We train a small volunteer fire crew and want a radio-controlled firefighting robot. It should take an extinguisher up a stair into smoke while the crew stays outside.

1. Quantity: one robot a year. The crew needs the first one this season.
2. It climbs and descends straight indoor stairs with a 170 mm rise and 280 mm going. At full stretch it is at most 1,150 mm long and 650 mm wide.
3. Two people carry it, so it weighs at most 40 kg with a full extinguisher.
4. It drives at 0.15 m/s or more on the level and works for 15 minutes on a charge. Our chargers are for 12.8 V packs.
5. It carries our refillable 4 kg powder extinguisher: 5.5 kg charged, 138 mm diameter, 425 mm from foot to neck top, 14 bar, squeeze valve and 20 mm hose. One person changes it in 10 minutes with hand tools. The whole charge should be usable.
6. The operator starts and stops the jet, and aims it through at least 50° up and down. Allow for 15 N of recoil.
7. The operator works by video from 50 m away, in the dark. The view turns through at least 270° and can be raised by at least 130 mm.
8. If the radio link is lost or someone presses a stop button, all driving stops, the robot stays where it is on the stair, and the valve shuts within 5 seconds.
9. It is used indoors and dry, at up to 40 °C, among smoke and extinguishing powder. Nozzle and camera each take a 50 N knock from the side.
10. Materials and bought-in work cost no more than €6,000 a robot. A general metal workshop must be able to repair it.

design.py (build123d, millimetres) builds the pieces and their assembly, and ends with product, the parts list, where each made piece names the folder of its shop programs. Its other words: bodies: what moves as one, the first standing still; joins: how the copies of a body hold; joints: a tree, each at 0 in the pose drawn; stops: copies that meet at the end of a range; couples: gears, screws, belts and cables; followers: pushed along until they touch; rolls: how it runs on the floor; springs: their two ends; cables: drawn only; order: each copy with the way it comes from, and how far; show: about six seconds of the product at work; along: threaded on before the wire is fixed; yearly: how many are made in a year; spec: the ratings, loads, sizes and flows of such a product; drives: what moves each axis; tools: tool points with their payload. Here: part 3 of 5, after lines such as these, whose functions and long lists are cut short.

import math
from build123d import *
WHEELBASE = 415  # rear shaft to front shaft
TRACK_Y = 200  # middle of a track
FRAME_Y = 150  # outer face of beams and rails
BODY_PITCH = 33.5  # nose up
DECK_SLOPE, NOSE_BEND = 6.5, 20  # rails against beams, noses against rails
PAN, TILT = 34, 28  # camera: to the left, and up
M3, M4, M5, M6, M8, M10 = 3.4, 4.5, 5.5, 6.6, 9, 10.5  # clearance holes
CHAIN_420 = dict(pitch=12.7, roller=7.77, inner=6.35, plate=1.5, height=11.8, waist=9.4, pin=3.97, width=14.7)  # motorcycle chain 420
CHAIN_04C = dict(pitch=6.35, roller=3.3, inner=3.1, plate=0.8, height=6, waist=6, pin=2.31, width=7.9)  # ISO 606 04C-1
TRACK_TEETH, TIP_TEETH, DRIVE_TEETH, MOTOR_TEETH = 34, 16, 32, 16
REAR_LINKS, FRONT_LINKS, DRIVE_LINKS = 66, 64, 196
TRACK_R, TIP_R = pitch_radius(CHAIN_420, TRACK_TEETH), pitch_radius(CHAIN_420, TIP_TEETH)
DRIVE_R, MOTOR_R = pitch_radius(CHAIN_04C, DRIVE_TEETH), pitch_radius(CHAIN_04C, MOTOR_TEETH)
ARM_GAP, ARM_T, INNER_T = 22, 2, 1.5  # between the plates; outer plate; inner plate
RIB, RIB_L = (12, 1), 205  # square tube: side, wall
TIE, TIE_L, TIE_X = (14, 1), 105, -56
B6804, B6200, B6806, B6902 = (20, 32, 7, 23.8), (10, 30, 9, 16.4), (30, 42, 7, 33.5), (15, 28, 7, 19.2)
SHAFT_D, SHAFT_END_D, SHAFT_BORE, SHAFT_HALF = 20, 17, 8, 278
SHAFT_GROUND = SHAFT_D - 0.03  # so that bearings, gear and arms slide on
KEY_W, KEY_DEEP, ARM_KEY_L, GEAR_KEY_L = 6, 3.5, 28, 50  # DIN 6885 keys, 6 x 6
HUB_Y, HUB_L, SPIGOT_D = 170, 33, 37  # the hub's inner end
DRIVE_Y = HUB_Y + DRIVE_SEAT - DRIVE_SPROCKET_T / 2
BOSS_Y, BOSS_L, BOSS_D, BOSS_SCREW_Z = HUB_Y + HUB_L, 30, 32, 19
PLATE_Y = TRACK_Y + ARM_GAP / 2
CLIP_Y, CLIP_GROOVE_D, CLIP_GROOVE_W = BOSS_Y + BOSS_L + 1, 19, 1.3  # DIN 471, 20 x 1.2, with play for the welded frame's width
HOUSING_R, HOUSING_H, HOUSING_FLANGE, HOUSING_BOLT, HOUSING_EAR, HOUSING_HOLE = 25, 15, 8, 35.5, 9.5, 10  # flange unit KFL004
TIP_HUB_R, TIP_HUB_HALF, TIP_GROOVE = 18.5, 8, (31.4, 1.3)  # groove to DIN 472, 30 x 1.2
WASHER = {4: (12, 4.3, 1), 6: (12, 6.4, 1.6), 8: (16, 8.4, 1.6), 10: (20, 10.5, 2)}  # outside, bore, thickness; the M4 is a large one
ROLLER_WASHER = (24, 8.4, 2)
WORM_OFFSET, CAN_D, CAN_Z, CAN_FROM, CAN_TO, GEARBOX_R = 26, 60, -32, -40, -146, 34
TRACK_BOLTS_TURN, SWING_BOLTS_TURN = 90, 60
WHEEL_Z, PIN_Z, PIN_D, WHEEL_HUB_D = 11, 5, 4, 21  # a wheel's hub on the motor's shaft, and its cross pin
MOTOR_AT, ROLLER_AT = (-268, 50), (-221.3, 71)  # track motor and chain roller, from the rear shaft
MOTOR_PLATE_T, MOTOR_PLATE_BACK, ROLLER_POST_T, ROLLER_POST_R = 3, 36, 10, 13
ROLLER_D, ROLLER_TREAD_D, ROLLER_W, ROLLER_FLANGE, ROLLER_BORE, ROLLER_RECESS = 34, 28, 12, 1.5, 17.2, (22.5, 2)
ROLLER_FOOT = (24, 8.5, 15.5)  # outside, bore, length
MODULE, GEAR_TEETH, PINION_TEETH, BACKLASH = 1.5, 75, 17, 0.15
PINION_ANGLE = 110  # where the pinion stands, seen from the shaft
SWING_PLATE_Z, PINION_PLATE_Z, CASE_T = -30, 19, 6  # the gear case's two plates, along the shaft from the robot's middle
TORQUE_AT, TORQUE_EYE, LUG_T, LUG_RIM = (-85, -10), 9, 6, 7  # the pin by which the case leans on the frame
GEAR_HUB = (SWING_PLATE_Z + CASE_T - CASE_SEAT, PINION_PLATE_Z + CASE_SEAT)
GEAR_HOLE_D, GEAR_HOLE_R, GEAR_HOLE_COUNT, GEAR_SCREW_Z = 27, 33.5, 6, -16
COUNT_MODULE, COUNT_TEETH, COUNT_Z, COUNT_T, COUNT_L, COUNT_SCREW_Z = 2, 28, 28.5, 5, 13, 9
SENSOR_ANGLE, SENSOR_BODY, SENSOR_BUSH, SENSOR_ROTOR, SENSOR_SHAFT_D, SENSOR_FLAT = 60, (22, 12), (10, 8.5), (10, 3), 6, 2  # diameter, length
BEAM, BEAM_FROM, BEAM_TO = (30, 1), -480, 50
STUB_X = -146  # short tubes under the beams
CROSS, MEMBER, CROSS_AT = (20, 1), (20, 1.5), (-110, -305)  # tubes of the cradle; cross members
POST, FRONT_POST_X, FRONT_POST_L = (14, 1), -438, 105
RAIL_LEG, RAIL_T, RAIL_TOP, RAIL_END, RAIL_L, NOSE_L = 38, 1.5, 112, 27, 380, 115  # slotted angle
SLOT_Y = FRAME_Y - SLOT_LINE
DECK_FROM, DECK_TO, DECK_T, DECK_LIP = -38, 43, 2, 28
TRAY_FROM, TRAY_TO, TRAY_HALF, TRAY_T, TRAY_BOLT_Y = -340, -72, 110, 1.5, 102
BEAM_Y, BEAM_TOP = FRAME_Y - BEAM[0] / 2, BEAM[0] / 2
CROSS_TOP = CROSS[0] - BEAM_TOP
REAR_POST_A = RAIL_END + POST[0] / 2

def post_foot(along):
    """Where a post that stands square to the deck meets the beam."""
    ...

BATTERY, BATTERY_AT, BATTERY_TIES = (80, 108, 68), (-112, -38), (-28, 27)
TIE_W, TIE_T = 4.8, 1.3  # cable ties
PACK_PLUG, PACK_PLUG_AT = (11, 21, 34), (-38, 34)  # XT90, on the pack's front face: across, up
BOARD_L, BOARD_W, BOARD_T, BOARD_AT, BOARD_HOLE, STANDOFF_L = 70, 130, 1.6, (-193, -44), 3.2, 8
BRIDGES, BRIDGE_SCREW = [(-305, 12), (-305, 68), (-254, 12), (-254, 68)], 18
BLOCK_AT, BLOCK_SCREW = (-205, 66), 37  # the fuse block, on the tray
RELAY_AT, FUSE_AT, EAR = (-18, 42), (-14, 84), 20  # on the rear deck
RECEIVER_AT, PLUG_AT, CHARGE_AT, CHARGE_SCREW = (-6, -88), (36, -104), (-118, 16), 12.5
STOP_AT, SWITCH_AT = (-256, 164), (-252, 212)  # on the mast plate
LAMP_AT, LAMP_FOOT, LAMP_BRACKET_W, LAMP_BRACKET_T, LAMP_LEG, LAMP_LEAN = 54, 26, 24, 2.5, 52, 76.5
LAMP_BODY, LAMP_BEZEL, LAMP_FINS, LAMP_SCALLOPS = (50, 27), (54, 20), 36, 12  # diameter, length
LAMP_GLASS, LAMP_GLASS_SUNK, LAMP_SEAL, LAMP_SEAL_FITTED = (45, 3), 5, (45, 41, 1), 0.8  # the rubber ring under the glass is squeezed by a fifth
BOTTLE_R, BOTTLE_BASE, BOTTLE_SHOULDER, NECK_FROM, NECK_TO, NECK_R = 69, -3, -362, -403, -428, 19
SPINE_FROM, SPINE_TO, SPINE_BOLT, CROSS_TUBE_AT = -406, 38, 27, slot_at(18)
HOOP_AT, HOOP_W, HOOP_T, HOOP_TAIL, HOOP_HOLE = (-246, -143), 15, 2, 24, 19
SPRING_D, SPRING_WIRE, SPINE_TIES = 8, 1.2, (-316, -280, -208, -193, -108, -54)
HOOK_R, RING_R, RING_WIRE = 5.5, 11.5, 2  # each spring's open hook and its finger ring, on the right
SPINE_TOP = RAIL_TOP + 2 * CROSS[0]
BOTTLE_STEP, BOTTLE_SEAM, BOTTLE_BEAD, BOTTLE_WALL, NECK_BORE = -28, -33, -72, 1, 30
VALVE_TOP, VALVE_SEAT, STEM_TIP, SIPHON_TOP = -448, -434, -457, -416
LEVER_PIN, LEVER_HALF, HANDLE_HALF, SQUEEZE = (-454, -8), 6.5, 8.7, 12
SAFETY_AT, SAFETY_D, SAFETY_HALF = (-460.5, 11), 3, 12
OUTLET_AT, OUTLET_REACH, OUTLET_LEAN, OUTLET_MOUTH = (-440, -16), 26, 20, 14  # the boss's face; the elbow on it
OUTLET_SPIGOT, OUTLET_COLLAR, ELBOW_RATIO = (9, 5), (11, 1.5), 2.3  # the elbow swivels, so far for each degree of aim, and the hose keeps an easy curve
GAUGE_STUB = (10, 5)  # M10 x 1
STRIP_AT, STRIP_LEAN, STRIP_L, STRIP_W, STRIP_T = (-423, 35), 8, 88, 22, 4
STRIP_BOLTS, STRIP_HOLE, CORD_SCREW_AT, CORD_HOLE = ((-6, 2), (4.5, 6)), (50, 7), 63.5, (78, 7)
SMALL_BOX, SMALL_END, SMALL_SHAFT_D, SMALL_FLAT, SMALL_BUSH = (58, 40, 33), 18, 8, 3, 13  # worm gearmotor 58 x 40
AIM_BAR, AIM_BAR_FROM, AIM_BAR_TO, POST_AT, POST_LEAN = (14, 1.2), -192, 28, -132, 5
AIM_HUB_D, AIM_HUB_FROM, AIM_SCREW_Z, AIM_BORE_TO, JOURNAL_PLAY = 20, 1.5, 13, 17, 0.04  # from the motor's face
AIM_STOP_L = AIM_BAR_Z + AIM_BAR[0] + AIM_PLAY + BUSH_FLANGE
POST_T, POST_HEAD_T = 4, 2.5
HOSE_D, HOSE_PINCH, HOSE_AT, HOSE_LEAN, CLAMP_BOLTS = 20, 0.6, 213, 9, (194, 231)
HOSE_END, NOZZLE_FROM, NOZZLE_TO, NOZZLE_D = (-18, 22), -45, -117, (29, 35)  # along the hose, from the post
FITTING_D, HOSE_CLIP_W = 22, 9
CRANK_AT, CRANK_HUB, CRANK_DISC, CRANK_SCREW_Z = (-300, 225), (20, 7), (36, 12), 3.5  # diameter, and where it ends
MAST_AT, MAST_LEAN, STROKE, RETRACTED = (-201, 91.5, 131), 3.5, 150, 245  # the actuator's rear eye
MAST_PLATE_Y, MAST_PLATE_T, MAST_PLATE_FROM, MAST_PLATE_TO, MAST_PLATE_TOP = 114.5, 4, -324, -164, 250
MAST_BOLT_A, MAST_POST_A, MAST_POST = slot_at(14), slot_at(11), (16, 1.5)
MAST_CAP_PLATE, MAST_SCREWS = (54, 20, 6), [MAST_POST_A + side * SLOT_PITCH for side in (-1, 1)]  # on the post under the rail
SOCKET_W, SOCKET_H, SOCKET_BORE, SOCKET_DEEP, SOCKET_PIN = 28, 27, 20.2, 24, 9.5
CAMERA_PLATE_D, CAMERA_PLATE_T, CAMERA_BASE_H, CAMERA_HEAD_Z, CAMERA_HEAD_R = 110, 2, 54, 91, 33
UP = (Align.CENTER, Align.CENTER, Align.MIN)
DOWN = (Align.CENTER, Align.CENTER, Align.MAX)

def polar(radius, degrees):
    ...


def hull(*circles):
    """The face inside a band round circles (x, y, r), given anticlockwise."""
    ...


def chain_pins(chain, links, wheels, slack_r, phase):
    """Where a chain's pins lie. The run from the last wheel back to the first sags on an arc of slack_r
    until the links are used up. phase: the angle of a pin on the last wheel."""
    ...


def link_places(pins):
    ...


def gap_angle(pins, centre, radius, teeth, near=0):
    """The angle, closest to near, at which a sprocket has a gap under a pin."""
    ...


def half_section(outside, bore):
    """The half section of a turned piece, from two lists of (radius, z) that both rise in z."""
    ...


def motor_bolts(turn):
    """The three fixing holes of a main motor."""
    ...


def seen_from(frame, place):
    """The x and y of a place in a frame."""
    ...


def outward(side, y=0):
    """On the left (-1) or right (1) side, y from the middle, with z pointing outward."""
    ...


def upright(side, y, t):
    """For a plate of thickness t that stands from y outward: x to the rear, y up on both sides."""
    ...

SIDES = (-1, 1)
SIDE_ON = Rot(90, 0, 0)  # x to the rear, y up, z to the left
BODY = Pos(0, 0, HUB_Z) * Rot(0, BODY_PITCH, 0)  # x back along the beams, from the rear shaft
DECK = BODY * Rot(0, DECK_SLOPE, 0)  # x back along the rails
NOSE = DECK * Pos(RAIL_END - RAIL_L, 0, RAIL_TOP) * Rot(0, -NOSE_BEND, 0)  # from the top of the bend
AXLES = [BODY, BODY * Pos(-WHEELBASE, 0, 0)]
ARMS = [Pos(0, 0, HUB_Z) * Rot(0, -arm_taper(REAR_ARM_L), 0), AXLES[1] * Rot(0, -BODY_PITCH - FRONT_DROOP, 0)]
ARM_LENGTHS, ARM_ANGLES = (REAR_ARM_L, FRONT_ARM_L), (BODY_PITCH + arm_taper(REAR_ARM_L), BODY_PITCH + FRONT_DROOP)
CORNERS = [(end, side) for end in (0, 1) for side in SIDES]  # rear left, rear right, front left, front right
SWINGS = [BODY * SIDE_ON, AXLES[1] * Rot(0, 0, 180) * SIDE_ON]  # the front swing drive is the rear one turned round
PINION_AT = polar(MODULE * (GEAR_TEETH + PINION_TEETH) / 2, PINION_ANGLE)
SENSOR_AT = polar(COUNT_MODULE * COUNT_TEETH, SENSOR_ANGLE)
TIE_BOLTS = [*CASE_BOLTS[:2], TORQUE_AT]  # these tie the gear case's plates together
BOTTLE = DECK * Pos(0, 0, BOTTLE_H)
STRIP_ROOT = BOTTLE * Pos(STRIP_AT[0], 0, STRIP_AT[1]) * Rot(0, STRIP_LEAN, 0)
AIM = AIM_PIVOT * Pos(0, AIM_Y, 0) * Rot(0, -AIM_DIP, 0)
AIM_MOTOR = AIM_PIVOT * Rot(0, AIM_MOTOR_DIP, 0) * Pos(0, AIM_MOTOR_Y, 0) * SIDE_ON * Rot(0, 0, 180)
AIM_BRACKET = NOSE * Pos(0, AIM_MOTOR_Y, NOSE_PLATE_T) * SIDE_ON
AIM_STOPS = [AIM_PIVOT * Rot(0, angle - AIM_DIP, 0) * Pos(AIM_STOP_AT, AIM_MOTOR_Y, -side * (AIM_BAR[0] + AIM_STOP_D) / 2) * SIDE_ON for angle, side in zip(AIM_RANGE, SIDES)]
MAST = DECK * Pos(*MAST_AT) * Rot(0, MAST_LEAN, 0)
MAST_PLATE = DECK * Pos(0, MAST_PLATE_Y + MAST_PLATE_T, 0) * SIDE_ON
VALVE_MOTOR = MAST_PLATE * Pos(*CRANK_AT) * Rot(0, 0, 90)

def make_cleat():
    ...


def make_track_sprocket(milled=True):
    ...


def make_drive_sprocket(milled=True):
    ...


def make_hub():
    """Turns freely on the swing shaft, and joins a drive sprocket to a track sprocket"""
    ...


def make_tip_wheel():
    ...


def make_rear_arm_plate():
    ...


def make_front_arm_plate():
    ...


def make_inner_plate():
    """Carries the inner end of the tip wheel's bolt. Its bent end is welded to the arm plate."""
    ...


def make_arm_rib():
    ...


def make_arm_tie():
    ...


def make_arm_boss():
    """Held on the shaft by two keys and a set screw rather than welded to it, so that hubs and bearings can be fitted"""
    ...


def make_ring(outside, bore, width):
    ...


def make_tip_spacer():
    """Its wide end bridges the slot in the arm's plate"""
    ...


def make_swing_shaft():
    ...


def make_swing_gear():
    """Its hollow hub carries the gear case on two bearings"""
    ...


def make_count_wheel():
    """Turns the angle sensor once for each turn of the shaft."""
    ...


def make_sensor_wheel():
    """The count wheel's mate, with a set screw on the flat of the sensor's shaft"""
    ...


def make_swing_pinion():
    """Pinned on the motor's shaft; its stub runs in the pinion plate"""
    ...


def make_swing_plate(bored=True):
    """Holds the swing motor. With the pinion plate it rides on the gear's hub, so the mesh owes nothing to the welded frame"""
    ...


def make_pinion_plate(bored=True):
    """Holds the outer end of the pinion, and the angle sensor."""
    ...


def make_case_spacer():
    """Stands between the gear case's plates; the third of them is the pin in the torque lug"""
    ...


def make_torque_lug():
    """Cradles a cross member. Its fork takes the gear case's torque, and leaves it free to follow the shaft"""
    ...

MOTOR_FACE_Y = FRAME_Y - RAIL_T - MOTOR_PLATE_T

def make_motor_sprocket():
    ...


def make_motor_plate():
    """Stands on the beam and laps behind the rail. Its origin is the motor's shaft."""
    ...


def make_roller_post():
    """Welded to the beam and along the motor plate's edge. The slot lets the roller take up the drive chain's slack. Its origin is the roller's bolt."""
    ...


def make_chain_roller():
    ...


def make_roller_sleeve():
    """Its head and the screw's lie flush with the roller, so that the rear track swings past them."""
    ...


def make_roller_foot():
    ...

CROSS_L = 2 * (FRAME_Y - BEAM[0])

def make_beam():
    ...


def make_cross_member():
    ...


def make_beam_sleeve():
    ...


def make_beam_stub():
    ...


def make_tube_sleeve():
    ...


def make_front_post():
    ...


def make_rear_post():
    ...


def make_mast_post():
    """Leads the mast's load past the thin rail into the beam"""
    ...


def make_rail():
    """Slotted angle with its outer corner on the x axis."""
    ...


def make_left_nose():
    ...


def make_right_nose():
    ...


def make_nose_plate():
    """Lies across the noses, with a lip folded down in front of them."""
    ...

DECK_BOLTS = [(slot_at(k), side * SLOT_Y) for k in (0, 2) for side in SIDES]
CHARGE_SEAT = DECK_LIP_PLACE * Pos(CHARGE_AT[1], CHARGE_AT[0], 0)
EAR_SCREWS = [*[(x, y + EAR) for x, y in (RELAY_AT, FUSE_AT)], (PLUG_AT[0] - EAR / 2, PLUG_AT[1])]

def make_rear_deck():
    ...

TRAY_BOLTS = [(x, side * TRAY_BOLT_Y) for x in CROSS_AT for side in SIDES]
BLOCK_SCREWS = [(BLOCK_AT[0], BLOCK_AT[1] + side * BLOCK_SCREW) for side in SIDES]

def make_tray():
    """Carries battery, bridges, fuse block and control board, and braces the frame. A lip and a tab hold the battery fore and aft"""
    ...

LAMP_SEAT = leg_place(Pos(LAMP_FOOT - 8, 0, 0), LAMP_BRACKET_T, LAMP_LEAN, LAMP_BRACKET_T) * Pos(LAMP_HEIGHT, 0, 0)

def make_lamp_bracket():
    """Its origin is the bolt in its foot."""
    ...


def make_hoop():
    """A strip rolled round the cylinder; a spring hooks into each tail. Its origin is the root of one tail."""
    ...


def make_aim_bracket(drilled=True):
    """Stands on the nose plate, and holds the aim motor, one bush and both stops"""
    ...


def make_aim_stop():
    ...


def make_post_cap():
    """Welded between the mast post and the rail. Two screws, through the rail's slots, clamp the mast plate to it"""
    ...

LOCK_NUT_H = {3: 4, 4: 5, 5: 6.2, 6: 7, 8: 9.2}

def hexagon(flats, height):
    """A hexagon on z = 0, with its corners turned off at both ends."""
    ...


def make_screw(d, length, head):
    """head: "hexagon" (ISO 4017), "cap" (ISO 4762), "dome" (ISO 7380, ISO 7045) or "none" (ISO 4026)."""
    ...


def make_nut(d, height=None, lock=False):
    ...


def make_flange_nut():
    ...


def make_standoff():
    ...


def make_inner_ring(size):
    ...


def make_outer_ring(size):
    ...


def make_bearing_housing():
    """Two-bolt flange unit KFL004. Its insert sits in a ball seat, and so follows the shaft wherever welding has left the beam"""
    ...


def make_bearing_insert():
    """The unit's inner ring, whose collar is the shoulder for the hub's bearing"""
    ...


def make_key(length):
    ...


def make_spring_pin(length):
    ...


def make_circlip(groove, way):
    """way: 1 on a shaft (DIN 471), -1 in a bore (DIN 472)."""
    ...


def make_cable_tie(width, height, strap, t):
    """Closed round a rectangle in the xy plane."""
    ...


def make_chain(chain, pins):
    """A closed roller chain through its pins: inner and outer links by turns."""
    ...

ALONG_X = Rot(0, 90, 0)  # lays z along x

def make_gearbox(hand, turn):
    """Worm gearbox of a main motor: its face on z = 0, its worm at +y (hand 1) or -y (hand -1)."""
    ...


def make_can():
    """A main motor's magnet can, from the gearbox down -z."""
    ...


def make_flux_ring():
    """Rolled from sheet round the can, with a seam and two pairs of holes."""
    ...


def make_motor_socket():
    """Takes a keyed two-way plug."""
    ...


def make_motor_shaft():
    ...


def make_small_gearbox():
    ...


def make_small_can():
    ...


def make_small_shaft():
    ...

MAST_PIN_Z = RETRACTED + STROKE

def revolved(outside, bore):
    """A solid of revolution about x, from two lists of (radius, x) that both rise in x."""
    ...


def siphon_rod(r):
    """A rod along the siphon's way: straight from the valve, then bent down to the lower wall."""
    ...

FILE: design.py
def make_powder():
    """The charge, which leaves the shoulder to the gas"""
    r, top = BOTTLE_R - BOTTLE_WALL, BOTTLE_SHOULDER + 20
    with BuildPart() as powder:
        add(revolved([(r, top), (r, BOTTLE_STEP - BOTTLE_WALL)], [(0, top), (0, BOTTLE_STEP - BOTTLE_WALL)]))
        add(siphon_rod(7), mode=Mode.SUBTRACT)
    return powder.part


def make_valve():
    neck_r = NECK_BORE / 2
    with BuildPart() as valve:
        add(revolved([(12, VALVE_TOP), (12, NECK_TO - 3), (16, NECK_TO - 3), (16, NECK_TO), (neck_r, NECK_TO), (neck_r, SIPHON_TOP + 4)],
                     [(2.55, VALVE_TOP), (2.55, VALVE_TOP + 3), (4, VALVE_TOP + 3), (4, VALVE_SEAT), (6.5, VALVE_SEAT), (6.5, SIPHON_TOP + 4)]))
        with BuildSketch(Plane.XZ):
            add(hull((*LEVER_PIN, 4), (VALVE_TOP + 3, -8.5, 3)))
        extrude(amount=LEVER_HALF - 2.1, both=True)
        with Locations((LEVER_PIN[0], 0, LEVER_PIN[1])):
            Cylinder(2, 2 * HANDLE_HALF + 1, rotation=(90, 0, 0))
        with Locations(Pos(OUTLET_AT[0], 0, 0) * SIDE_ON):
            with Locations((0, 0, 11), (0, 0, -11)):
                Cylinder(7, 10)  # bosses for hose and gauge
            Cylinder(3.5, -OUTLET_AT[1], align=UP, mode=Mode.SUBTRACT)
            with Locations((0, 0, -OUTLET_AT[1])):
                Cylinder(OUTLET_SPIGOT[0] / 2 + 0.05, OUTLET_SPIGOT[1], align=DOWN, mode=Mode.SUBTRACT)
            with Locations((0, 0, -OUTLET_AT[1] - OUTLET_SPIGOT[1])):
                Cylinder(OUTLET_COLLAR[0] / 2 + 0.05, OUTLET_COLLAR[1] + 0.05, align=UP, mode=Mode.SUBTRACT)
            with Locations((0, 0, OUTLET_AT[1])):
                Cylinder(GAUGE_STUB[0] / 2, GAUGE_STUB[1] + 2, align=UP, mode=Mode.SUBTRACT)
    return valve.part


def make_valve_stem():
    return revolved([(2, STEM_TIP), (2.5, STEM_TIP + 0.5), (2.5, VALVE_SEAT), (5, VALVE_SEAT), (5, VALVE_SEAT + 3)], [(0, STEM_TIP), (0, VALVE_SEAT + 3)])


def make_siphon():
    with BuildPart() as siphon:
        add(siphon_rod(6.5))
        add(siphon_rod(3.7), mode=Mode.SUBTRACT)
    return siphon.part


def make_gauge():
    with BuildPart() as gauge:
        Cylinder(11, 10, align=UP)
        fillet(gauge.edges().sort_by(Axis.Z)[-1], 2)
        Cylinder(GAUGE_STUB[0] / 2, GAUGE_STUB[1], align=DOWN)
    return gauge.part


def make_elbow():
    """The hose's swivel fitting: it leaves the valve along z, and turns to y."""
    r = HOSE_D / 2
    with BuildPart() as elbow:
        Cylinder(OUTLET_SPIGOT[0] / 2, OUTLET_SPIGOT[1], align=DOWN)
        Cylinder(r - 2, OUTLET_REACH, align=UP)
        with Locations((0, 0, OUTLET_REACH)):
            Sphere(r + 0.5)
            Cylinder(r, OUTLET_MOUTH, rotation=(-90, 0, 0), align=UP)
            Cylinder(4, OUTLET_MOUTH, rotation=(-90, 0, 0), align=UP, mode=Mode.SUBTRACT)
        with Locations((0, 0, -OUTLET_SPIGOT[1])):
            Cylinder(OUTLET_COLLAR[0] / 2, OUTLET_COLLAR[1], align=UP)  # keeps it in the valve
            Cylinder(3.5, OUTLET_SPIGOT[1] + OUTLET_REACH + 2, align=UP, mode=Mode.SUBTRACT)
    return elbow.part


def make_valve_lever():
    """The extinguisher's own lever, drilled once for the trigger strip's two screws; the cylinder is refilled, not replaced."""
    with BuildPart() as lever:
        with BuildSketch(Plane.XZ):
            Polygon((LEVER_PIN[0] - 4.5, LEVER_PIN[1]), (STEM_TIP, -3), (STEM_TIP, 10), (-452, 15), (-440, 22), (-413, 33), (-413, 45), (-441, 46), (-464, 16), (-464, -2), align=None)
            with Locations(LEVER_PIN):
                Circle(4.5)
            with Locations(SAFETY_AT):
                Circle(SAFETY_D / 2 + 0.1, mode=Mode.SUBTRACT)
            with Locations(Pos(*STRIP_AT) * Rot(0, 0, -STRIP_LEAN)), Locations(*STRIP_BOLTS):
                Circle(M4 / 2, mode=Mode.SUBTRACT)
        extrude(amount=LEVER_HALF, both=True)
        with Locations((LEVER_PIN[0], 0, LEVER_PIN[1])):
            Box(10, 2 * LEVER_HALF - 4, 10, mode=Mode.SUBTRACT)
            Cylinder(2.05, 20, rotation=(90, 0, 0), mode=Mode.SUBTRACT)
    return lever.part


def make_valve_handle():
    """The fixed carrying handle: a channel riveted to the valve, between whose cheeks the lever swings."""
    with BuildPart() as handle:
        with BuildSketch(Plane.XZ):
            Polygon((VALVE_TOP, -12), (VALVE_TOP, 8), (-457, 20), (-473, 22), (-496, 27), (-496, 7), (-466, -4), (-459, -12), align=None)
            with Locations(LEVER_PIN):
                Circle(2, mode=Mode.SUBTRACT)
            with Locations(SAFETY_AT):
                Circle(SAFETY_D / 2 + 0.1, mode=Mode.SUBTRACT)
        extrude(amount=HANDLE_HALF, both=True)
        with BuildSketch(Plane.XZ):
            Polygon((VALVE_TOP, -12), (VALVE_TOP, 30), (-496, 30), (-496, 9), (-465, -2.2), (-458, -12), align=None)
        extrude(amount=LEVER_HALF + 0.2, both=True, mode=Mode.SUBTRACT)
    return handle.part


def make_safety_pin():
    """Locks the lever to the handle until it is pulled by its ring, just before a run"""
    with BuildPart() as pin:
        Cylinder(SAFETY_D / 2, 2 * SAFETY_HALF)
        with Locations((0, 0, SAFETY_HALF + 9.5)):
            Torus(10, SAFETY_D / 2 + 0.1, rotation=(90, 0, 0))
    return pin.part


def make_hose_end():
    return revolved([(HOSE_D / 2, x) for x in HOSE_END], [(4, x) for x in HOSE_END])


def make_hose_fitting():
    x, r = NOZZLE_FROM, FITTING_D / 2
    return revolved([(r, x), (r, x + 10), (9.5, x + 10), (9.5, x + 14), (r, x + 14), (r, x + 22), (9.5, x + 22), (9.5, HOSE_END[0])], [(4, x), (4, HOSE_END[0])])


def make_hose_clip():
    """A band round z, with its worm screw on top."""
    with BuildPart() as clip:
        Cylinder(FITTING_D / 2 + 0.7, HOSE_CLIP_W, align=UP)
        with Locations((0, FITTING_D / 2 + 4, HOSE_CLIP_W / 2)):
            Cylinder(4, 15, rotation=(0, 90, 0))
            with Locations(Pos(7.5, 0, 0) * ALONG_X):
                add(hexagon(7, 4))
        Cylinder(FITTING_D / 2, HOSE_CLIP_W, align=UP, mode=Mode.SUBTRACT)
    return clip.part


def make_nozzle():
    small, large = (d / 2 for d in NOZZLE_D)
    return revolved([(large - 1, NOZZLE_TO), (large, NOZZLE_TO + 1), (small, NOZZLE_FROM - 2), (small - 2, NOZZLE_FROM)], [(large - 2.5, NOZZLE_TO), (4, NOZZLE_FROM - 12), (4, NOZZLE_FROM)])


HOOK_AT = (BOTTLE_R + HOOP_T - 0.5, HOOP_HOLE + HOOK_R)


def make_strap_spring():
    """Stretched over the cylinder in the xy plane. It hangs in one tail of the hoop by a closed loop, and an open hook enters the other from outside."""
    start, r = 21, BOTTLE_R + SPRING_D / 2
    with BuildPart() as spring:
        with BuildSketch(Plane.XZ.rotated((0, 0, start))):
            with Locations((r, 0)):
                Circle(SPRING_D / 2)
                Circle(SPRING_D / 2 - SPRING_WIRE, mode=Mode.SUBTRACT)
        revolve(axis=Axis.Z, revolution_arc=180 - 2 * start)
        with Locations((-BOTTLE_R - HOOP_T / 2, HOOP_HOLE + 4.7)):
            Torus(4, SPRING_WIRE / 2)
        with Locations(Pos(*HOOK_AT) * Rot(0, 0, -130)):
            Torus(HOOK_R, SPRING_WIRE / 2, major_angle=235, align=Align.NONE)
    return spring.part


def make_strap_ring():
    """A finger in this ring draws the hook out of the hoop"""
    with BuildPart() as ring:
        Torus(RING_R, RING_WIRE / 2, rotation=(0, 90, 0))
    return ring.part


# ================================================================ bought pieces: camera and lamps
CAMERA_R, YOKE_R, EAR_R, EAR_FROM, EAR_TO, LENS_R, LED_COUNT = 50, 31, 20, 27, 39, 9.5, 11


def make_camera_base():
    with BuildPart() as base:
        with BuildSketch(Plane.XZ):
            with BuildLine():
                Polyline((YOKE_R + 2, CAMERA_BASE_H), (0, CAMERA_BASE_H), (0, 0), (CAMERA_R, 0), (CAMERA_R, 14), (CAMERA_R - 0.6, 15))
                Spline((CAMERA_R - 0.6, 15), (CAMERA_R - 2.5, 29), (CAMERA_R - 10, 47), (YOKE_R + 2, CAMERA_BASE_H))
            make_face()
        revolve(axis=Axis.Z)
        with BuildSketch(Plane.YZ.offset(30)):
            with Locations((0, 21.5)):
                RectangleRounded(64, 35, 3)  # block for the sockets
        extrude(amount=CAMERA_R - 30)
        with Locations((CAMERA_R, 0, 14), (CAMERA_R, 20, 14)):
            Box(2, 14, 12, mode=Mode.SUBTRACT)
        Cylinder(3.175, 9, align=UP, mode=Mode.SUBTRACT)  # 1/4-20 tripod thread
        with Locations((0, 0, CAMERA_BASE_H)):
            Cylinder(15.05, 6, align=DOWN, mode=Mode.SUBTRACT)
    return base.part


def make_camera_yoke():
    with BuildPart() as yoke:
        with BuildSketch(Plane.XZ.offset(EAR_FROM)):
            add(hull((-22, CAMERA_BASE_H + 3, 2.8), (22, CAMERA_BASE_H + 3, 2.8), (0, CAMERA_HEAD_Z, EAR_R)))
        extrude(amount=EAR_TO - EAR_FROM)
        revolve(half_section([(YOKE_R + 3, CAMERA_BASE_H), (EAR_TO - 2, CAMERA_HEAD_Z - EAR_R), (EAR_TO + 5, CAMERA_HEAD_Z + EAR_R + 1)],
                             [(0, CAMERA_BASE_H), (0, CAMERA_HEAD_Z + EAR_R + 1)]), Axis.Z, mode=Mode.INTERSECT)
        with Locations(Pos(0, 0, CAMERA_HEAD_Z) * SIDE_ON * Pos(0, 0, EAR_FROM)):
            Cone(EAR_R + 1, EAR_R - 3, EAR_TO - EAR_FROM + 1, align=UP)
            Cylinder(5, 6, align=DOWN)
            with Locations((0, 0, EAR_TO - EAR_FROM + 1)):
                Torus(EAR_R - 7, 0.6, mode=Mode.SUBTRACT)  # seam of the ear's cap
        mirror(about=Plane.XZ)
        with Locations((0, 0, CAMERA_BASE_H + 0.2)):
            Cylinder(YOKE_R + 1, 3, align=UP)
            Cylinder(15, 6.2, align=DOWN)
    return yoke.part


def make_camera_head():
    """Looks along -x."""
    with BuildPart() as head:
        with BuildSketch():
            with BuildLine():
                Polyline((EAR_R + 5, EAR_FROM - 0.2), (0, EAR_FROM - 0.2), (0, 0.2 - EAR_FROM), (EAR_R + 5, 0.2 - EAR_FROM))
                ThreePointArc((EAR_R + 5, 0.2 - EAR_FROM), (CAMERA_HEAD_R, 0), (EAR_R + 5, EAR_FROM - 0.2))
            make_face()
        revolve(axis=Axis.Y)
        with Locations((0, -EAR_FROM, 0), (0, EAR_FROM, 0)):
            Cylinder(5.05, 12.4, rotation=(90, 0, 0), mode=Mode.SUBTRACT)
        with Locations(*[(0, side * (EAR_FROM - 6), 0) for side in SIDES]):
            Torus(EAR_R + 8.2, 0.6, rotation=(90, 0, 0), mode=Mode.SUBTRACT)  # seams of the side covers
        with Locations(Pos(5 - CAMERA_HEAD_R, 0, 0) * ALONG_X):
            Cylinder(LENS_R + 8, 6, align=DOWN, mode=Mode.SUBTRACT)
            Cylinder(LENS_R - 3, 5, align=DOWN)
    return head.part


def make_lens_ring():
    """The focus ring, with the infrared lamps round it."""
    with BuildPart() as ring:
        Cylinder(LENS_R, 8, align=UP)
        Cylinder(LENS_R - 3, 8, align=UP, mode=Mode.SUBTRACT)
        with PolarLocations(LENS_R + 4.5, LED_COUNT):
            Cylinder(2, 3, align=UP)
            with Locations((0, 0, 3)):
                Sphere(1.9)
            with Locations((-3, 0)):
                Box(4, 1, 0.6, align=UP)
    return ring.part


LAMP_L = LAMP_BODY[1] + LAMP_BEZEL[1]


def make_lamp():
    with BuildPart() as lamp:
        with BuildSketch():
            Circle(LAMP_BODY[0] / 2)
            with PolarLocations(LAMP_BODY[0] / 2, LAMP_FINS):
                Rectangle(6, 2, mode=Mode.SUBTRACT)
        extrude(amount=LAMP_BODY[1])
        with BuildSketch(Plane.XY.offset(LAMP_BODY[1])):
            Circle(LAMP_BEZEL[0] / 2)
            with PolarLocations(LAMP_BEZEL[0] / 2 + 7.5, LAMP_SCALLOPS):
                Circle(9, mode=Mode.SUBTRACT)
        extrude(amount=LAMP_BEZEL[1])
        with Locations((0, 0, LAMP_L)):
            Cone(5, 21, 22, align=DOWN, mode=Mode.SUBTRACT)  # reflector
            Cylinder(LAMP_GLASS[0] / 2 - 1, LAMP_GLASS_SUNK, align=DOWN, mode=Mode.SUBTRACT)
        with Locations((0, 0, LAMP_L - LAMP_GLASS_SUNK - LAMP_SEAL_FITTED)):
            Cylinder(LAMP_GLASS[0] / 2, LAMP_GLASS[1] + LAMP_SEAL_FITTED, align=UP, mode=Mode.SUBTRACT)  # behind the bezel's lip
        Cylinder(3, 10, align=UP, mode=Mode.SUBTRACT)  # M6
    return lamp.part


def make_lamp_glass():
    with BuildPart() as glass:
        Cylinder(LAMP_GLASS[0] / 2, LAMP_GLASS[1], align=UP)
    return glass.part


# ================================================================ bought pieces: electrics
BRIDGE, BRIDGE_SINK_H, RELAY, FUSE, RECEIVER, PLUG = 50, 24, (32, 29, 28), (42, 24, 22), (45, 35, 15), (20, 13, 10)
BLOCK, BLOCK_WAY, BLOCK_ROW, BLOCK_STUD = (44, 62, 14), 10, 16, 13  # body; pitch of its six ways; its rows of terminals and its two studs, from the middle


def make_block(size, corner):
    with BuildPart() as block:
        Box(*size, align=UP)
        fillet(block.edges().filter_by(Axis.Z) + block.faces().sort_by(Axis.Z)[-1].edges(), corner)
    return block.part


def make_battery():
    with BuildPart() as battery:
        Box(*BATTERY, align=UP)
        fillet(battery.edges().filter_by(Plane.YZ), 5)
    return battery.part


def make_eared(size, ear):
    """A moulded case with one screw ear, whose hole lies at ear."""
    with BuildPart() as case:
        add(make_block(size, 1))
        with BuildSketch():
            add(hull((0, 0, 5), (*ear, 5)))
        extrude(amount=2)
        with Locations(ear):
            Cylinder(M3 / 2, 2, align=UP, mode=Mode.SUBTRACT)
    return case.part


def make_fuse_block():
    """One terminal a lead: fused plus ways along -x, the minus bus along +x, and a stud that feeds each"""
    with BuildPart() as block:
        add(make_block((BLOCK[0], 2 * BLOCK_SCREW + 8, 2), 0.5))
        add(make_block(BLOCK, 1))
        with Locations((0, 0, BLOCK[2])), GridLocations(0, BLOCK_WAY, 1, 6):
            Box(19, 5, 9, align=UP)  # blade fuses
        with Locations((0, -BLOCK_SCREW + 1)), GridLocations(2 * BLOCK_STUD, 0, 2, 1):
            Cylinder(3, BLOCK[2], align=UP)
        with GridLocations(0, 2 * BLOCK_SCREW, 1, 2):
            Cylinder(M3 / 2, 2, align=UP, mode=Mode.SUBTRACT)
    return block.part


def make_bridge_sink():
    """The finned sink that a 43 A bridge is sold with"""
    with BuildPart() as sink:
        Box(BRIDGE, 32, BRIDGE_SINK_H, align=UP)
        with GridLocations(5.4, 0, 6, 1):
            Box(3.6, 32, BRIDGE_SINK_H - 5, align=UP, mode=Mode.SUBTRACT)
        with GridLocations(2 * BRIDGE_SCREW, 0, 2, 1):
            Cylinder(1.5, 8, align=UP, mode=Mode.SUBTRACT)  # M3
    return sink.part


def make_bridge_board():
    """With its four screw terminals, capacitor, two half bridges and signal header"""
    with BuildPart() as board:
        Box(BRIDGE, BRIDGE, BOARD_T, align=UP)
        with Locations((0, 0, BOARD_T)):
            with Locations((0, -19)):
                Box(30, 10, 13, align=UP)
            with Locations((-10, 0), (10, 0)):
                Box(10, 14, 4.4, align=UP)
            with Locations((-19, 15)):
                Cylinder(5, 13, align=UP)
            with Locations((8, 20)):
                Box(10, 5, 9, align=UP)
    return board.part


SENSOR_SHAFT_TO = COUNT_Z + COUNT_L - PINION_PLATE_Z


def make_hall_sensor():
    """Body below z = 0, threaded bush above"""
    with BuildPart() as sensor:
        Cylinder(SENSOR_BODY[0] / 2, SENSOR_BODY[1], align=DOWN)
        chamfer(sensor.edges().sort_by(Axis.Z)[0], 0.5)
        Cylinder(SENSOR_BUSH[0] / 2, SENSOR_BUSH[1], align=UP)
        Cylinder(SENSOR_SHAFT_D / 2 + 0.03, 2 * SENSOR_BUSH[1], mode=Mode.SUBTRACT)
        with Locations((0, 0, -SENSOR_BUSH[1])):
            Cylinder(SENSOR_ROTOR[0] / 2 + 0.2, SENSOR_ROTOR[1] + 0.1, mode=Mode.SUBTRACT)
    return sensor.part


def make_sensor_shaft():
    with BuildPart() as shaft:
        with Locations((0, 0, SENSOR_SHAFT_TO)):
            Cylinder(SENSOR_SHAFT_D / 2, SENSOR_SHAFT_TO + SENSOR_BUSH[1], align=DOWN)
            chamfer(shaft.edges().sort_by(Axis.Z)[-1], 0.4)
        with Locations((0, 0, -SENSOR_BUSH[1])):
            Cylinder(SENSOR_ROTOR[0] / 2, SENSOR_ROTOR[1])  # carries the magnet
        with Locations((SENSOR_FLAT, 0, SENSOR_SHAFT_TO)):
            Box(SENSOR_SHAFT_D, SENSOR_SHAFT_D, 9, align=(Align.MIN, Align.CENTER, Align.MAX), mode=Mode.SUBTRACT)
    return shaft.part


def make_charge_plug():
    with BuildPart() as plug:
        with BuildSketch():
            SlotOverall(2 * CHARGE_SCREW + 9, 12, rotation=90)
            with Locations((0, -CHARGE_SCREW), (0, CHARGE_SCREW)):
                Circle(M3 / 2, mode=Mode.SUBTRACT)
        extrude(amount=2.5)
        with BuildSketch(Plane.XY.offset(-10)):
            RectangleRounded(8.4, 16, 1.2)
        extrude(amount=18)
        with Locations((0, -3.6, 8), (0, 3.6, 8)):
            Cylinder(2.2, 6, align=DOWN, mode=Mode.SUBTRACT)
    return plug.part


def make_stop_body():
    """Collar on z = 0, threaded barrel below"""
    with BuildPart() as body:
        revolve(half_section([(8, -9.5), (8, 0), (10, 0), (10, 4), (9, 5)], [(0, -9.5), (0, 0), (6.7, 0), (6.7, 5)]), Axis.Z)
    return body.part


def make_stop_contacts():
    with BuildPart() as contacts:
        with Locations((0, 0, -9.5)):
            Box(17.6, 17.8, 18.5, align=DOWN)
            with GridLocations(8.8, 0, 2, 1):
                Box(2.8, 0.5, 24.5, align=DOWN)
    return contacts.part


def make_stop_head():
    with BuildPart() as head:
        with Locations((0, 0, 27)):
            Cylinder(15, 14, align=DOWN)
            fillet(head.edges().sort_by(Axis.Z)[-1], 7)
            Cylinder(6.6, 23, align=DOWN)
    return head.part


def make_switch_case():
    """Case below z = 0, threaded bush above"""
    with BuildPart() as case:
        Box(29, 17.5, 20, align=DOWN)
        with GridLocations(9.5, 0, 2, 1):
            Box(0.8, 6.3, 28, align=DOWN)
        Cylinder(6, 12, align=UP)
        with Locations((0, 0, 3)):
            Cylinder(4.35, 9, align=UP, mode=Mode.SUBTRACT)
    return case.part


def make_switch_lever():
    with BuildPart() as lever:
        Sphere(4.3)
        Cone(2, 3, 19, align=UP)
        with Locations((0, 0, 19)):
            Sphere(3.1)
    return lever.part


def make_panel_nut(d):
    with BuildPart() as nut:
        add(hexagon(14, 2.5))
        Cylinder(d / 2, 2.5, align=UP, mode=Mode.SUBTRACT)
    return nut.part


# ================================================================ places
FLIP, ACROSS = Rot(180, 0, 0), Location(Plane((0, 0, 0), (0, 1, 0), (1, 0, 0)))  # ACROSS: x to the right, y up, z to the rear


def up(places, z):
    return [place * Pos(0, 0, z) for place in places]


def down(places, z):
    return [place * Pos(0, 0, z) * FLIP for place in places]


def pattern(places, points):
    return [place * Pos(*point) for place in places for point in points]


def turn_in(frame, place):
    x, y = seen_from(frame, place * Pos(1, 0, 0))
    return math.degrees(math.atan2(y, x))

# Each sprocket stands with its gaps under its chain's pins.
DRIVE_PINS = chain_pins(CHAIN_04C, DRIVE_LINKS, [(0, 0, DRIVE_R), (*MOTOR_AT, -MOTOR_R), (*ROLLER_AT, math.hypot(ROLLER_TREAD_D + CHAIN_04C["height"], CHAIN_04C["pitch"]) / 2 + 0.05),
                                                 (-WHEELBASE, 0, DRIVE_R)], 800, 180)
HUB_TURNS = [gap_angle(DRIVE_PINS, (-end * WHEELBASE, 0), DRIVE_R, DRIVE_TEETH, ARM_ANGLES[end] + 27.5) for end in (0, 1)]
MOTOR_TURN = gap_angle(DRIVE_PINS, MOTOR_AT, MOTOR_R, MOTOR_TEETH)
TRACK_PINS = [chain_pins(CHAIN_420, links, [(-length, 0, TIP_R), (0, 0, TRACK_R)], -400, turn - angle)
              for links, length, turn, angle in zip((REAR_LINKS, FRONT_LINKS), ARM_LENGTHS, HUB_TURNS, ARM_ANGLES)]
TIP_TURNS = [gap_angle(pins, (-length, 0), TIP_R, TIP_TEETH) for pins, length in zip(TRACK_PINS, ARM_LENGTHS)]

ARM_SIDES = [ARMS[end] * outward(side) for end, side in CORNERS]
TRACKS = [ARMS[end] * upright(side, TRACK_Y, 0) for end, side in CORNERS]
CLEATS = [track * link * Pos(0, -CHAIN_420["height"] / 2, 0) * SIDE_ON for track, (end, _) in zip(TRACKS, CORNERS) for link in link_places(TRACK_PINS[end])[1::2]]
TIE_SIDES = [(1 if end == 0 else -1) * side for end, side in CORNERS]
TIES = [arm * Pos(TIE_X, side * (BOSS_D + TIE[0]) / 2, PLATE_Y + ARM_T + TIE[0] / 2) * ALONG_X for arm, side in zip(ARM_SIDES, TIE_SIDES)]
BOSSES = [arm * Pos(0, 0, BOSS_Y) * Rot(0, 0, 90 + 90 * side) for arm, side in zip(ARM_SIDES, TIE_SIDES)]
RIBS = [arm * Pos(-BOSS_D / 2 - RIB_L, 0, PLATE_Y + ARM_T + RIB[0] / 2) * ALONG_X for arm in ARM_SIDES]
TIPS = [arm * Pos(-ARM_LENGTHS[end], 0, TRACK_Y) * Rot(0, 0, -side * TIP_TURNS[end]) for arm, (end, side) in zip(ARM_SIDES, CORNERS)]
HUBS = [AXLES[end] * outward(side, HUB_Y) * Rot(0, 0, -side * HUB_TURNS[end]) for end, side in CORNERS]
HUB_BEARINGS = pattern(HUBS, [(0, 0, 0), (0, 0, HUB_L - B6804[2])])
TIP_OUTER, TIP_INNER = up(TIPS, ARM_GAP / 2 + ARM_T), down(TIPS, -ARM_GAP / 2 - INNER_T)
HOUSINGS = [AXLES[end] * outward(side, FRAME_Y) for end, side in CORNERS]
HOUSING_BOLTS = pattern(HOUSINGS, [(side * HOUSING_BOLT, 0, HOUSING_FLANGE) for side in SIDES])
SHAFTS = [ARMS[0] * outward(-1), ARMS[1] * outward(1)]
KEY_SEAT = Pos(SHAFT_D / 2 - KEY_DEEP, 0, 0) * ALONG_X
CASE_BEARINGS = pattern(SWINGS, [(0, 0, GEAR_HUB[0]), (0, 0, GEAR_HUB[1] - B6806[2])])
PINION_BEARINGS = pattern(SWINGS, [(*PINION_AT, GEAR_HUB[1] - B6902[2])])
CASE_TIES = pattern(SWINGS, [(*at, PINION_PLATE_Z) for at in TIE_BOLTS])
SENSORS = pattern(SWINGS, [(*SENSOR_AT, PINION_PLATE_Z)])
SENSOR_SHAFTS = [sensor * Rot(0, 0, 2 * SENSOR_ANGLE + 180 + 180 / COUNT_TEETH - turn_in(swing, shaft)) for sensor, swing, shaft in zip(SENSORS, SWINGS, SHAFTS)]
SENSOR_WHEELS = up(SENSOR_SHAFTS, COUNT_Z - PINION_PLATE_Z)
SENSOR_SCREWS = [wheel * Pos(SENSOR_FLAT + 6, 0, COUNT_SCREW_Z) * ALONG_X for wheel in SENSOR_WHEELS]

HANDS = (1, -1, -1, -1)  # left track, right track, rear swing, front swing
MOTORS = [BODY * Pos(MOTOR_AT[0], 0, MOTOR_AT[1]) * outward(side, MOTOR_FACE_Y) for side in SIDES] + [swing * Pos(*PINION_AT, SWING_PLATE_Z) for swing in SWINGS]
MOTOR_SCREWS = [motor * Pos(*bolt, MOTOR_PLATE_T) for motor, side in zip(MOTORS, SIDES) for bolt in motor_bolts(-side * TRACK_BOLTS_TURN)]
CANS = [motor * Pos(CAN_FROM, hand * WORM_OFFSET, CAN_Z) * ALONG_X for motor, hand in zip(MOTORS, HANDS)]
SOCKETS = up(CANS[:2], 80) + [can * Pos(0, 16, CAN_TO - CAN_FROM + 6) * FLIP for can in CANS[2:]]
PINION_TURNS = [PINION_ANGLE + 180 + (180 + (PINION_ANGLE - turn_in(swing, shaft)) * GEAR_TEETH) / PINION_TEETH for swing, shaft in zip(SWINGS, SHAFTS)]
OUTPUTS = [motor * Rot(0, 0, turn) for motor, turn in zip(MOTORS, (MOTOR_TURN, -MOTOR_TURN, *PINION_TURNS))]
CROSS_PINS = [output * Pos(10, 0, WHEEL_Z + PIN_Z) * ALONG_X for output in OUTPUTS]
ROLLERS = [BODY * Pos(ROLLER_AT[0], 0, ROLLER_AT[1]) * outward(side, FRAME_Y) for side in SIDES]
ROLLER_SEATS, ROLLER_BACKS = up(ROLLERS, ROLLER_FOOT[2]), down(ROLLERS, -ROLLER_POST_T)
DRIVE_CHAINS = [BODY * upright(side, DRIVE_Y, 0) for side in SIDES]

TRAY = BODY * Pos(0, 0, CROSS_TOP)
TRAY_TOP, REAR_DECK = TRAY * Pos(0, 0, TRAY_T), DECK * Pos(0, 0, RAIL_TOP)
BOARD = TRAY_TOP * Pos(*BOARD_AT, STANDOFF_L)
PACK, BLOCK_PLACE = pattern([TRAY_TOP], [BATTERY_AT, BLOCK_AT])
PACK_PLUG_PLACE = PACK * Pos(-(BATTERY[0] + PACK_PLUG[0]) / 2, *PACK_PLUG_AT)
RELAY_PLACE, FUSE_PLACE = pattern([REAR_DECK], [(*RELAY_AT, DECK_T), (*FUSE_AT, DECK_T)])
BRIDGE_PLACES = pattern([TRAY_TOP], BRIDGES)
RECEIVER_PLACE, PLUG_PLACE = pattern([REAR_DECK], [(*RECEIVER_AT, DECK_T), (PLUG_AT[0] + 6, PLUG_AT[1], DECK_T)])
CHARGE_PLACE = REAR_DECK * CHARGE_SEAT * Pos(0, 0, DECK_T)
LAMP_FEET = [NOSE * Pos(LAMP_AT - NOSE_L, side * SLOT_Y, 0) for side in SIDES]
LAMPS = [foot * LAMP_SEAT * Pos(0, 0, LAMP_BRACKET_T) for foot in LAMP_FEET]
# M6 bolts through the slotted angles: each place lies on the angle, and t is what it clamps there.
ANGLE_BOLTS = [*[(place, DECK_T) for place in pattern([REAR_DECK], DECK_BOLTS)], (REAR_DECK * Pos(MAST_BOLT_A, SLOT_Y), MAST_PLATE_T),
               *[(foot, LAMP_BRACKET_T) for foot in LAMP_FEET], *[(REAR_DECK * Pos(CROSS_TUBE_AT, side * SLOT_Y), CROSS[0]) for side in SIDES]]
SPINE_FOOT, TRAY_FEET = REAR_DECK * Pos(SPINE_BOLT, 0), pattern([TRAY], TRAY_BOLTS)
EARS = [*pattern(up([REAR_DECK], DECK_T), EAR_SCREWS), *pattern([CHARGE_PLACE], [(0, side * CHARGE_SCREW) for side in SIDES]), *pattern([TRAY_TOP], BLOCK_SCREWS)]
EAR_GRIPS = [(2, DECK_T)] * 3 + [(2.5, DECK_T)] * 2 + [(2, TRAY_T)] * 2  # the ear, and the sheet under it
SPINE_SIDE = DECK * Pos(0, -CROSS[0] / 2, SPINE_TOP - CROSS[0] / 2) * SIDE_ON

HOOPS = [BOTTLE * Pos(a, -BOTTLE_R - HOOP_T, 0) * Location(Plane((0, 0, 0), (0, 0, -1), (0, 1, 0))) for a in HOOP_AT]
STRAPS = [BOTTLE * Pos(a, 0, 0) * ACROSS for a in HOOP_AT]
STRAP_RING = Pos(*HOOK_AT) * Pos(*polar(HOOK_R - RING_WIRE, -50)) * Rot(-BODY_PITCH - DECK_SLOPE, 0, 0) * Pos(0, -RING_R)  # it hangs plumb
STRIP = STRIP_ROOT * Pos(0, LEVER_HALF + STRIP_T, 0) * SIDE_ON
STRIP_SCREWS, CORD_SCREW = pattern([STRIP], STRIP_BOLTS), STRIP * Pos(0, CORD_SCREW_AT)
SAFETY_PIN = BOTTLE * Pos(SAFETY_AT[0], 0, SAFETY_AT[1]) * outward(1)
ELBOW = BOTTLE * Pos(*OUTLET_AT, 0) * Rot(0, -OUTLET_LEAN, 0) * SIDE_ON
NOZZLE_POST = AIM * Pos(POST_AT, -AIM_BAR[0] / 2, 0) * Rot(0, POST_LEAN, 0) * SIDE_ON
HOSE = NOZZLE_POST * Pos(0, HOSE_AT, (HOSE_PINCH - HOSE_D) / 2) * Rot(0, 0, HOSE_LEAN)
CLAMP_Z = HOSE_PINCH - HOSE_D - POST_HEAD_T
CLAMP_PLACES = pattern([NOZZLE_POST], [(0, y) for y in CLAMP_BOLTS])
CRANK, AIM_CHEEK = VALVE_MOTOR * Pos(0, 0, MAST_PLATE_T + 0.5), AIM_BRACKET * Pos(0, 0, AIM_STOP_L)
SMALL_MOTORS = [AIM_MOTOR, VALVE_MOTOR]
# In the two gears, the two count wheels, the four arm bosses and the aim hub
SET_SCREWS = [*[shaft * Pos(0, -SHAFT_GROUND / 2 - 6, GEAR_SCREW_Z) * SIDE_ON for shaft in SHAFTS], *[shaft * Pos(SHAFT_GROUND / 2 + 6, 0, COUNT_Z + COUNT_SCREW_Z) * ALONG_X for shaft in SHAFTS],
              *[boss * Pos(0, SHAFT_GROUND / 2 + 6, BOSS_SCREW_Z) * outward(1) for boss in BOSSES], AIM_MOTOR * Pos(SMALL_FLAT + 6, 0, AIM_SCREW_Z) * ALONG_X]
CRANK_SCREW = CRANK * Pos(SMALL_FLAT + 6, 0, CRANK_SCREW_Z) * ALONG_X

MAST_EYE_PLACE, MAST_SIDE = MAST * outward(1), MAST_PLATE_Y + MAST_PLATE_T - MAST_AT[1]
ROD_PIN = MAST * Pos(0, 0, MAST_PIN_Z) * outward(1)
SOCKET = MAST * Pos(0, 0, MAST_PIN_Z - SOCKET_PIN)
CAMERA = SOCKET * Pos(0, 0, SOCKET_H + CAMERA_PLATE_T)
YOKE = CAMERA * Rot(0, 0, PAN)
HEAD = YOKE * Pos(0, 0, CAMERA_HEAD_Z) * Rot(0, TILT, 0)
STOP, SWITCH = MAST_PLATE * Pos(*STOP_AT) * FLIP, MAST_PLATE * Pos(*SWITCH_AT, MAST_PLATE_T) * FLIP

if __name__ == "__main__":
    beam, cross_member, front_post, rear_post, rail = make_beam(), make_cross_member(), make_front_post(), make_rear_post(), make_rail()
    motor_plate, roller_post, beam_stub, housing, insert = make_motor_plate(), make_roller_post(), make_beam_stub(), make_bearing_housing(), make_bearing_insert()
    swing_plate, pinion_plate, case_spacer, torque_lug = make_swing_plate(), make_pinion_plate(), make_case_spacer(), make_torque_lug()
    shaft, gear, count_wheel, sensor_wheel, pinion, hub = make_swing_shaft(), make_swing_gear(), make_count_wheel(), make_sensor_wheel(), make_swing_pinion(), make_hub()
    track_sprocket, drive_sprocket, motor_sprocket, tip_wheel = make_track_sprocket(), make_drive_sprocket(), make_motor_sprocket(), make_tip_wheel()
    rear_plate, front_plate, inner_plate, rib, tie = make_rear_arm_plate(), make_front_arm_plate(), make_inner_plate(), make_arm_rib(), make_arm_tie()
    boss, cleat, tip_spacer, roller, sleeve, roller_foot = make_arm_boss(), make_cleat(), make_tip_spacer(), make_chain_roller(), make_roller_sleeve(), make_roller_foot()
    hoop, lamp_bracket, lamp, lamp_glass, strap_spring, strap_ring = make_hoop(), make_lamp_bracket(), make_lamp(), make_lamp_glass(), make_strap_spring(), make_strap_ring()
    rear_chain, front_chain, drive_chain = *(make_chain(CHAIN_420, pins) for pins in TRACK_PINS), make_chain(CHAIN_04C, DRIVE_PINS)
    inner_rings, outer_rings = ({size: make(size) for size in (B6804, B6200, B6806, B6902)} for make in (make_inner_ring, make_outer_ring))
    swing_gearbox, can, band, socket, motor_shaft = make_gearbox(-1, SWING_BOLTS_TURN), make_can(), make_flux_ring(), make_motor_socket(), make_motor_shaft()
    small_gearbox, small_can, small_shaft = make_small_gearbox(), make_small_can(), make_small_shaft()
    sensor, sensor_shaft, sensor_nut = make_hall_sensor(), make_sensor_shaft(), make_panel_nut(SENSOR_BUSH[0])
    beam_sleeve, tube_sleeve, aim_stop = make_beam_sleeve(), make_tube_sleeve(), make_aim_stop()
    bridge_sink, bridge_board, standoff, spring_pin = make_bridge_sink(), make_bridge_board(), make_standoff(), make_spring_pin(20)
    pack_tie, spine_tie = make_cable_tie(BATTERY[1], BATTERY[2] + TRAY_T, TIE_W, TIE_T), make_cable_tie(CROSS[0] + 8, CROSS[0], 2.5, 1)
    arm_key, gear_key, shaft_clip, bore_clip = make_key(ARM_KEY_L), make_key(GEAR_KEY_L), make_circlip(CLIP_GROOVE_D, 1), make_circlip(TIP_GROOVE[0], -1)
    bolt = {size: make_screw(*size, "hexagon") for size in [(6, 12), (6, 16), (6, 30), (6, 35), (6, 40), (6, 45), (6, 55), (6, 65), (8, 25), (10, 40)]}
    dome = {size: make_screw(*size, "dome") for size in [(3, 5), (3, 8), (3, 10), (3.5, 6.5), (4, 10), (4, 12), (4, 16), (4, 25), (6, 10), (6, 12)]}
    roller_bolt, set_screw, small_set_screw = make_screw(8, 45, "cap"), make_screw(5, 6, "none"), make_screw(4, 6, "none")
    lock_nut, washer = {d: make_nut(d, lock=True) for d in LOCK_NUT_H}, {d: make_ring(*size) for d, size in WASHER.items()}
    m10_nut, flange_nut, roller_washer, lamp_seal = make_nut(10), make_flange_nut(), make_ring(*ROLLER_WASHER), make_ring(*LAMP_SEAL)
    assembly = Compound(children=[
        *[BODY * Pos(BEAM_FROM, side * BEAM_Y, 0) * ALONG_X * beam for side in SIDES],  # Beam
        *[BODY * Pos(x, CROSS_L / 2, CROSS_TOP - CROSS[0] / 2) * SIDE_ON * cross_member for x in CROSS_AT],  # Cross member
        *[place * beam_sleeve for place in down(HOUSING_BOLTS, -HOUSING_FLANGE)],  # Beam sleeve
        *[BODY * Pos(STUB_X, 0, -BEAM_TOP - POST[0] / 2) * outward(side, FRAME_Y - BEAM[0]) * beam_stub for side in SIDES],  # Beam stub
        *[place * tube_sleeve for place in down(TRAY_FEET, 0) + [foot for foot, _ in ANGLE_BOLTS[-2:]] + up([SPINE_FOOT], CROSS[0])],  # Tube sleeve
        *[BODY * Pos(FRONT_POST_X, side * (FRAME_Y - RAIL_T - POST[0] / 2), BEAM_TOP) * front_post for side in SIDES],  # Front post
        *[DECK * Pos(REAR_POST_A, side * (FRAME_Y - POST[0] / 2), post_foot(REAR_POST_A)) * rear_post for side in SIDES],  # Rear post
        DECK * Pos(MAST_POST_A, SLOT_Y, post_foot(MAST_POST_A)) * make_mast_post(),  # Mast post-1
        REAR_DECK * Pos(MAST_POST_A, SLOT_Y, -RAIL_T - MAST_CAP_PLATE[2]) * make_post_cap(),  # Post cap-1
        *[BODY * Pos(MOTOR_AT[0], 0, MOTOR_AT[1]) * upright(side, MOTOR_FACE_Y, MOTOR_PLATE_T) * motor_plate for side in SIDES],  # Motor plate
        *[BODY * Pos(ROLLER_AT[0], 0, ROLLER_AT[1]) * upright(side, FRAME_Y - ROLLER_POST_T, ROLLER_POST_T) * roller_post for side in SIDES],  # Roller post
        *[place * torque_lug for place in up(SWINGS, (SWING_PLATE_Z + CASE_T + PINION_PLATE_Z - LUG_T) / 2)],  # Torque lug
        *[REAR_DECK * Pos(RAIL_END, side * FRAME_Y, 0) * Rot(turn, 0, 0) * rail for side, turn in zip(SIDES, (-90, 180))],  # Rail
        NOSE * Pos(0, -FRAME_Y, 0) * Rot(-90, 0, 0) * make_left_nose(),  # Left nose-1
        NOSE * Pos(0, FRAME_Y, 0) * Rot(0, 0, 180) * Rot(-90, 0, 0) * make_right_nose(),  # Right nose-1
        NOSE * Pos(-NOSE_L, 0, 0) * make_nose_plate(),  # Nose plate-1
        AIM_BRACKET * make_aim_bracket(),  # Aim bracket-1
        *[place * aim_stop for place in AIM_STOPS],  # Aim stop
        REAR_DECK * make_rear_deck(),  # Rear deck-1
        TRAY * make_tray(),  # Tray-1
        *[place * bolt[6, 30] for place in up(TRAY_FEET, TRAY_T)],  # Tray bolt
        *[place * lock_nut[6] for place in down(TRAY_FEET, -CROSS[0])],  # Tray nut
        *[place * Pos(0, 0, t) * bolt[6, 12] for place, t in ANGLE_BOLTS[:-2]],  # Angle bolt
        *[place * Pos(0, 0, t) * bolt[6, 30] for place, t in ANGLE_BOLTS[-2:]],  # Cradle bolt
        *[place * Pos(0, 0, -RAIL_T) * FLIP * flange_nut for place, _ in ANGLE_BOLTS],  # Flange nut
        *[place * housing for place in HOUSINGS],  # Bearing housing
        *[place * insert for place in HOUSINGS],  # Shaft bearing inner ring
        *[place * washer[8] for place in HOUSING_BOLTS],  # Housing washer
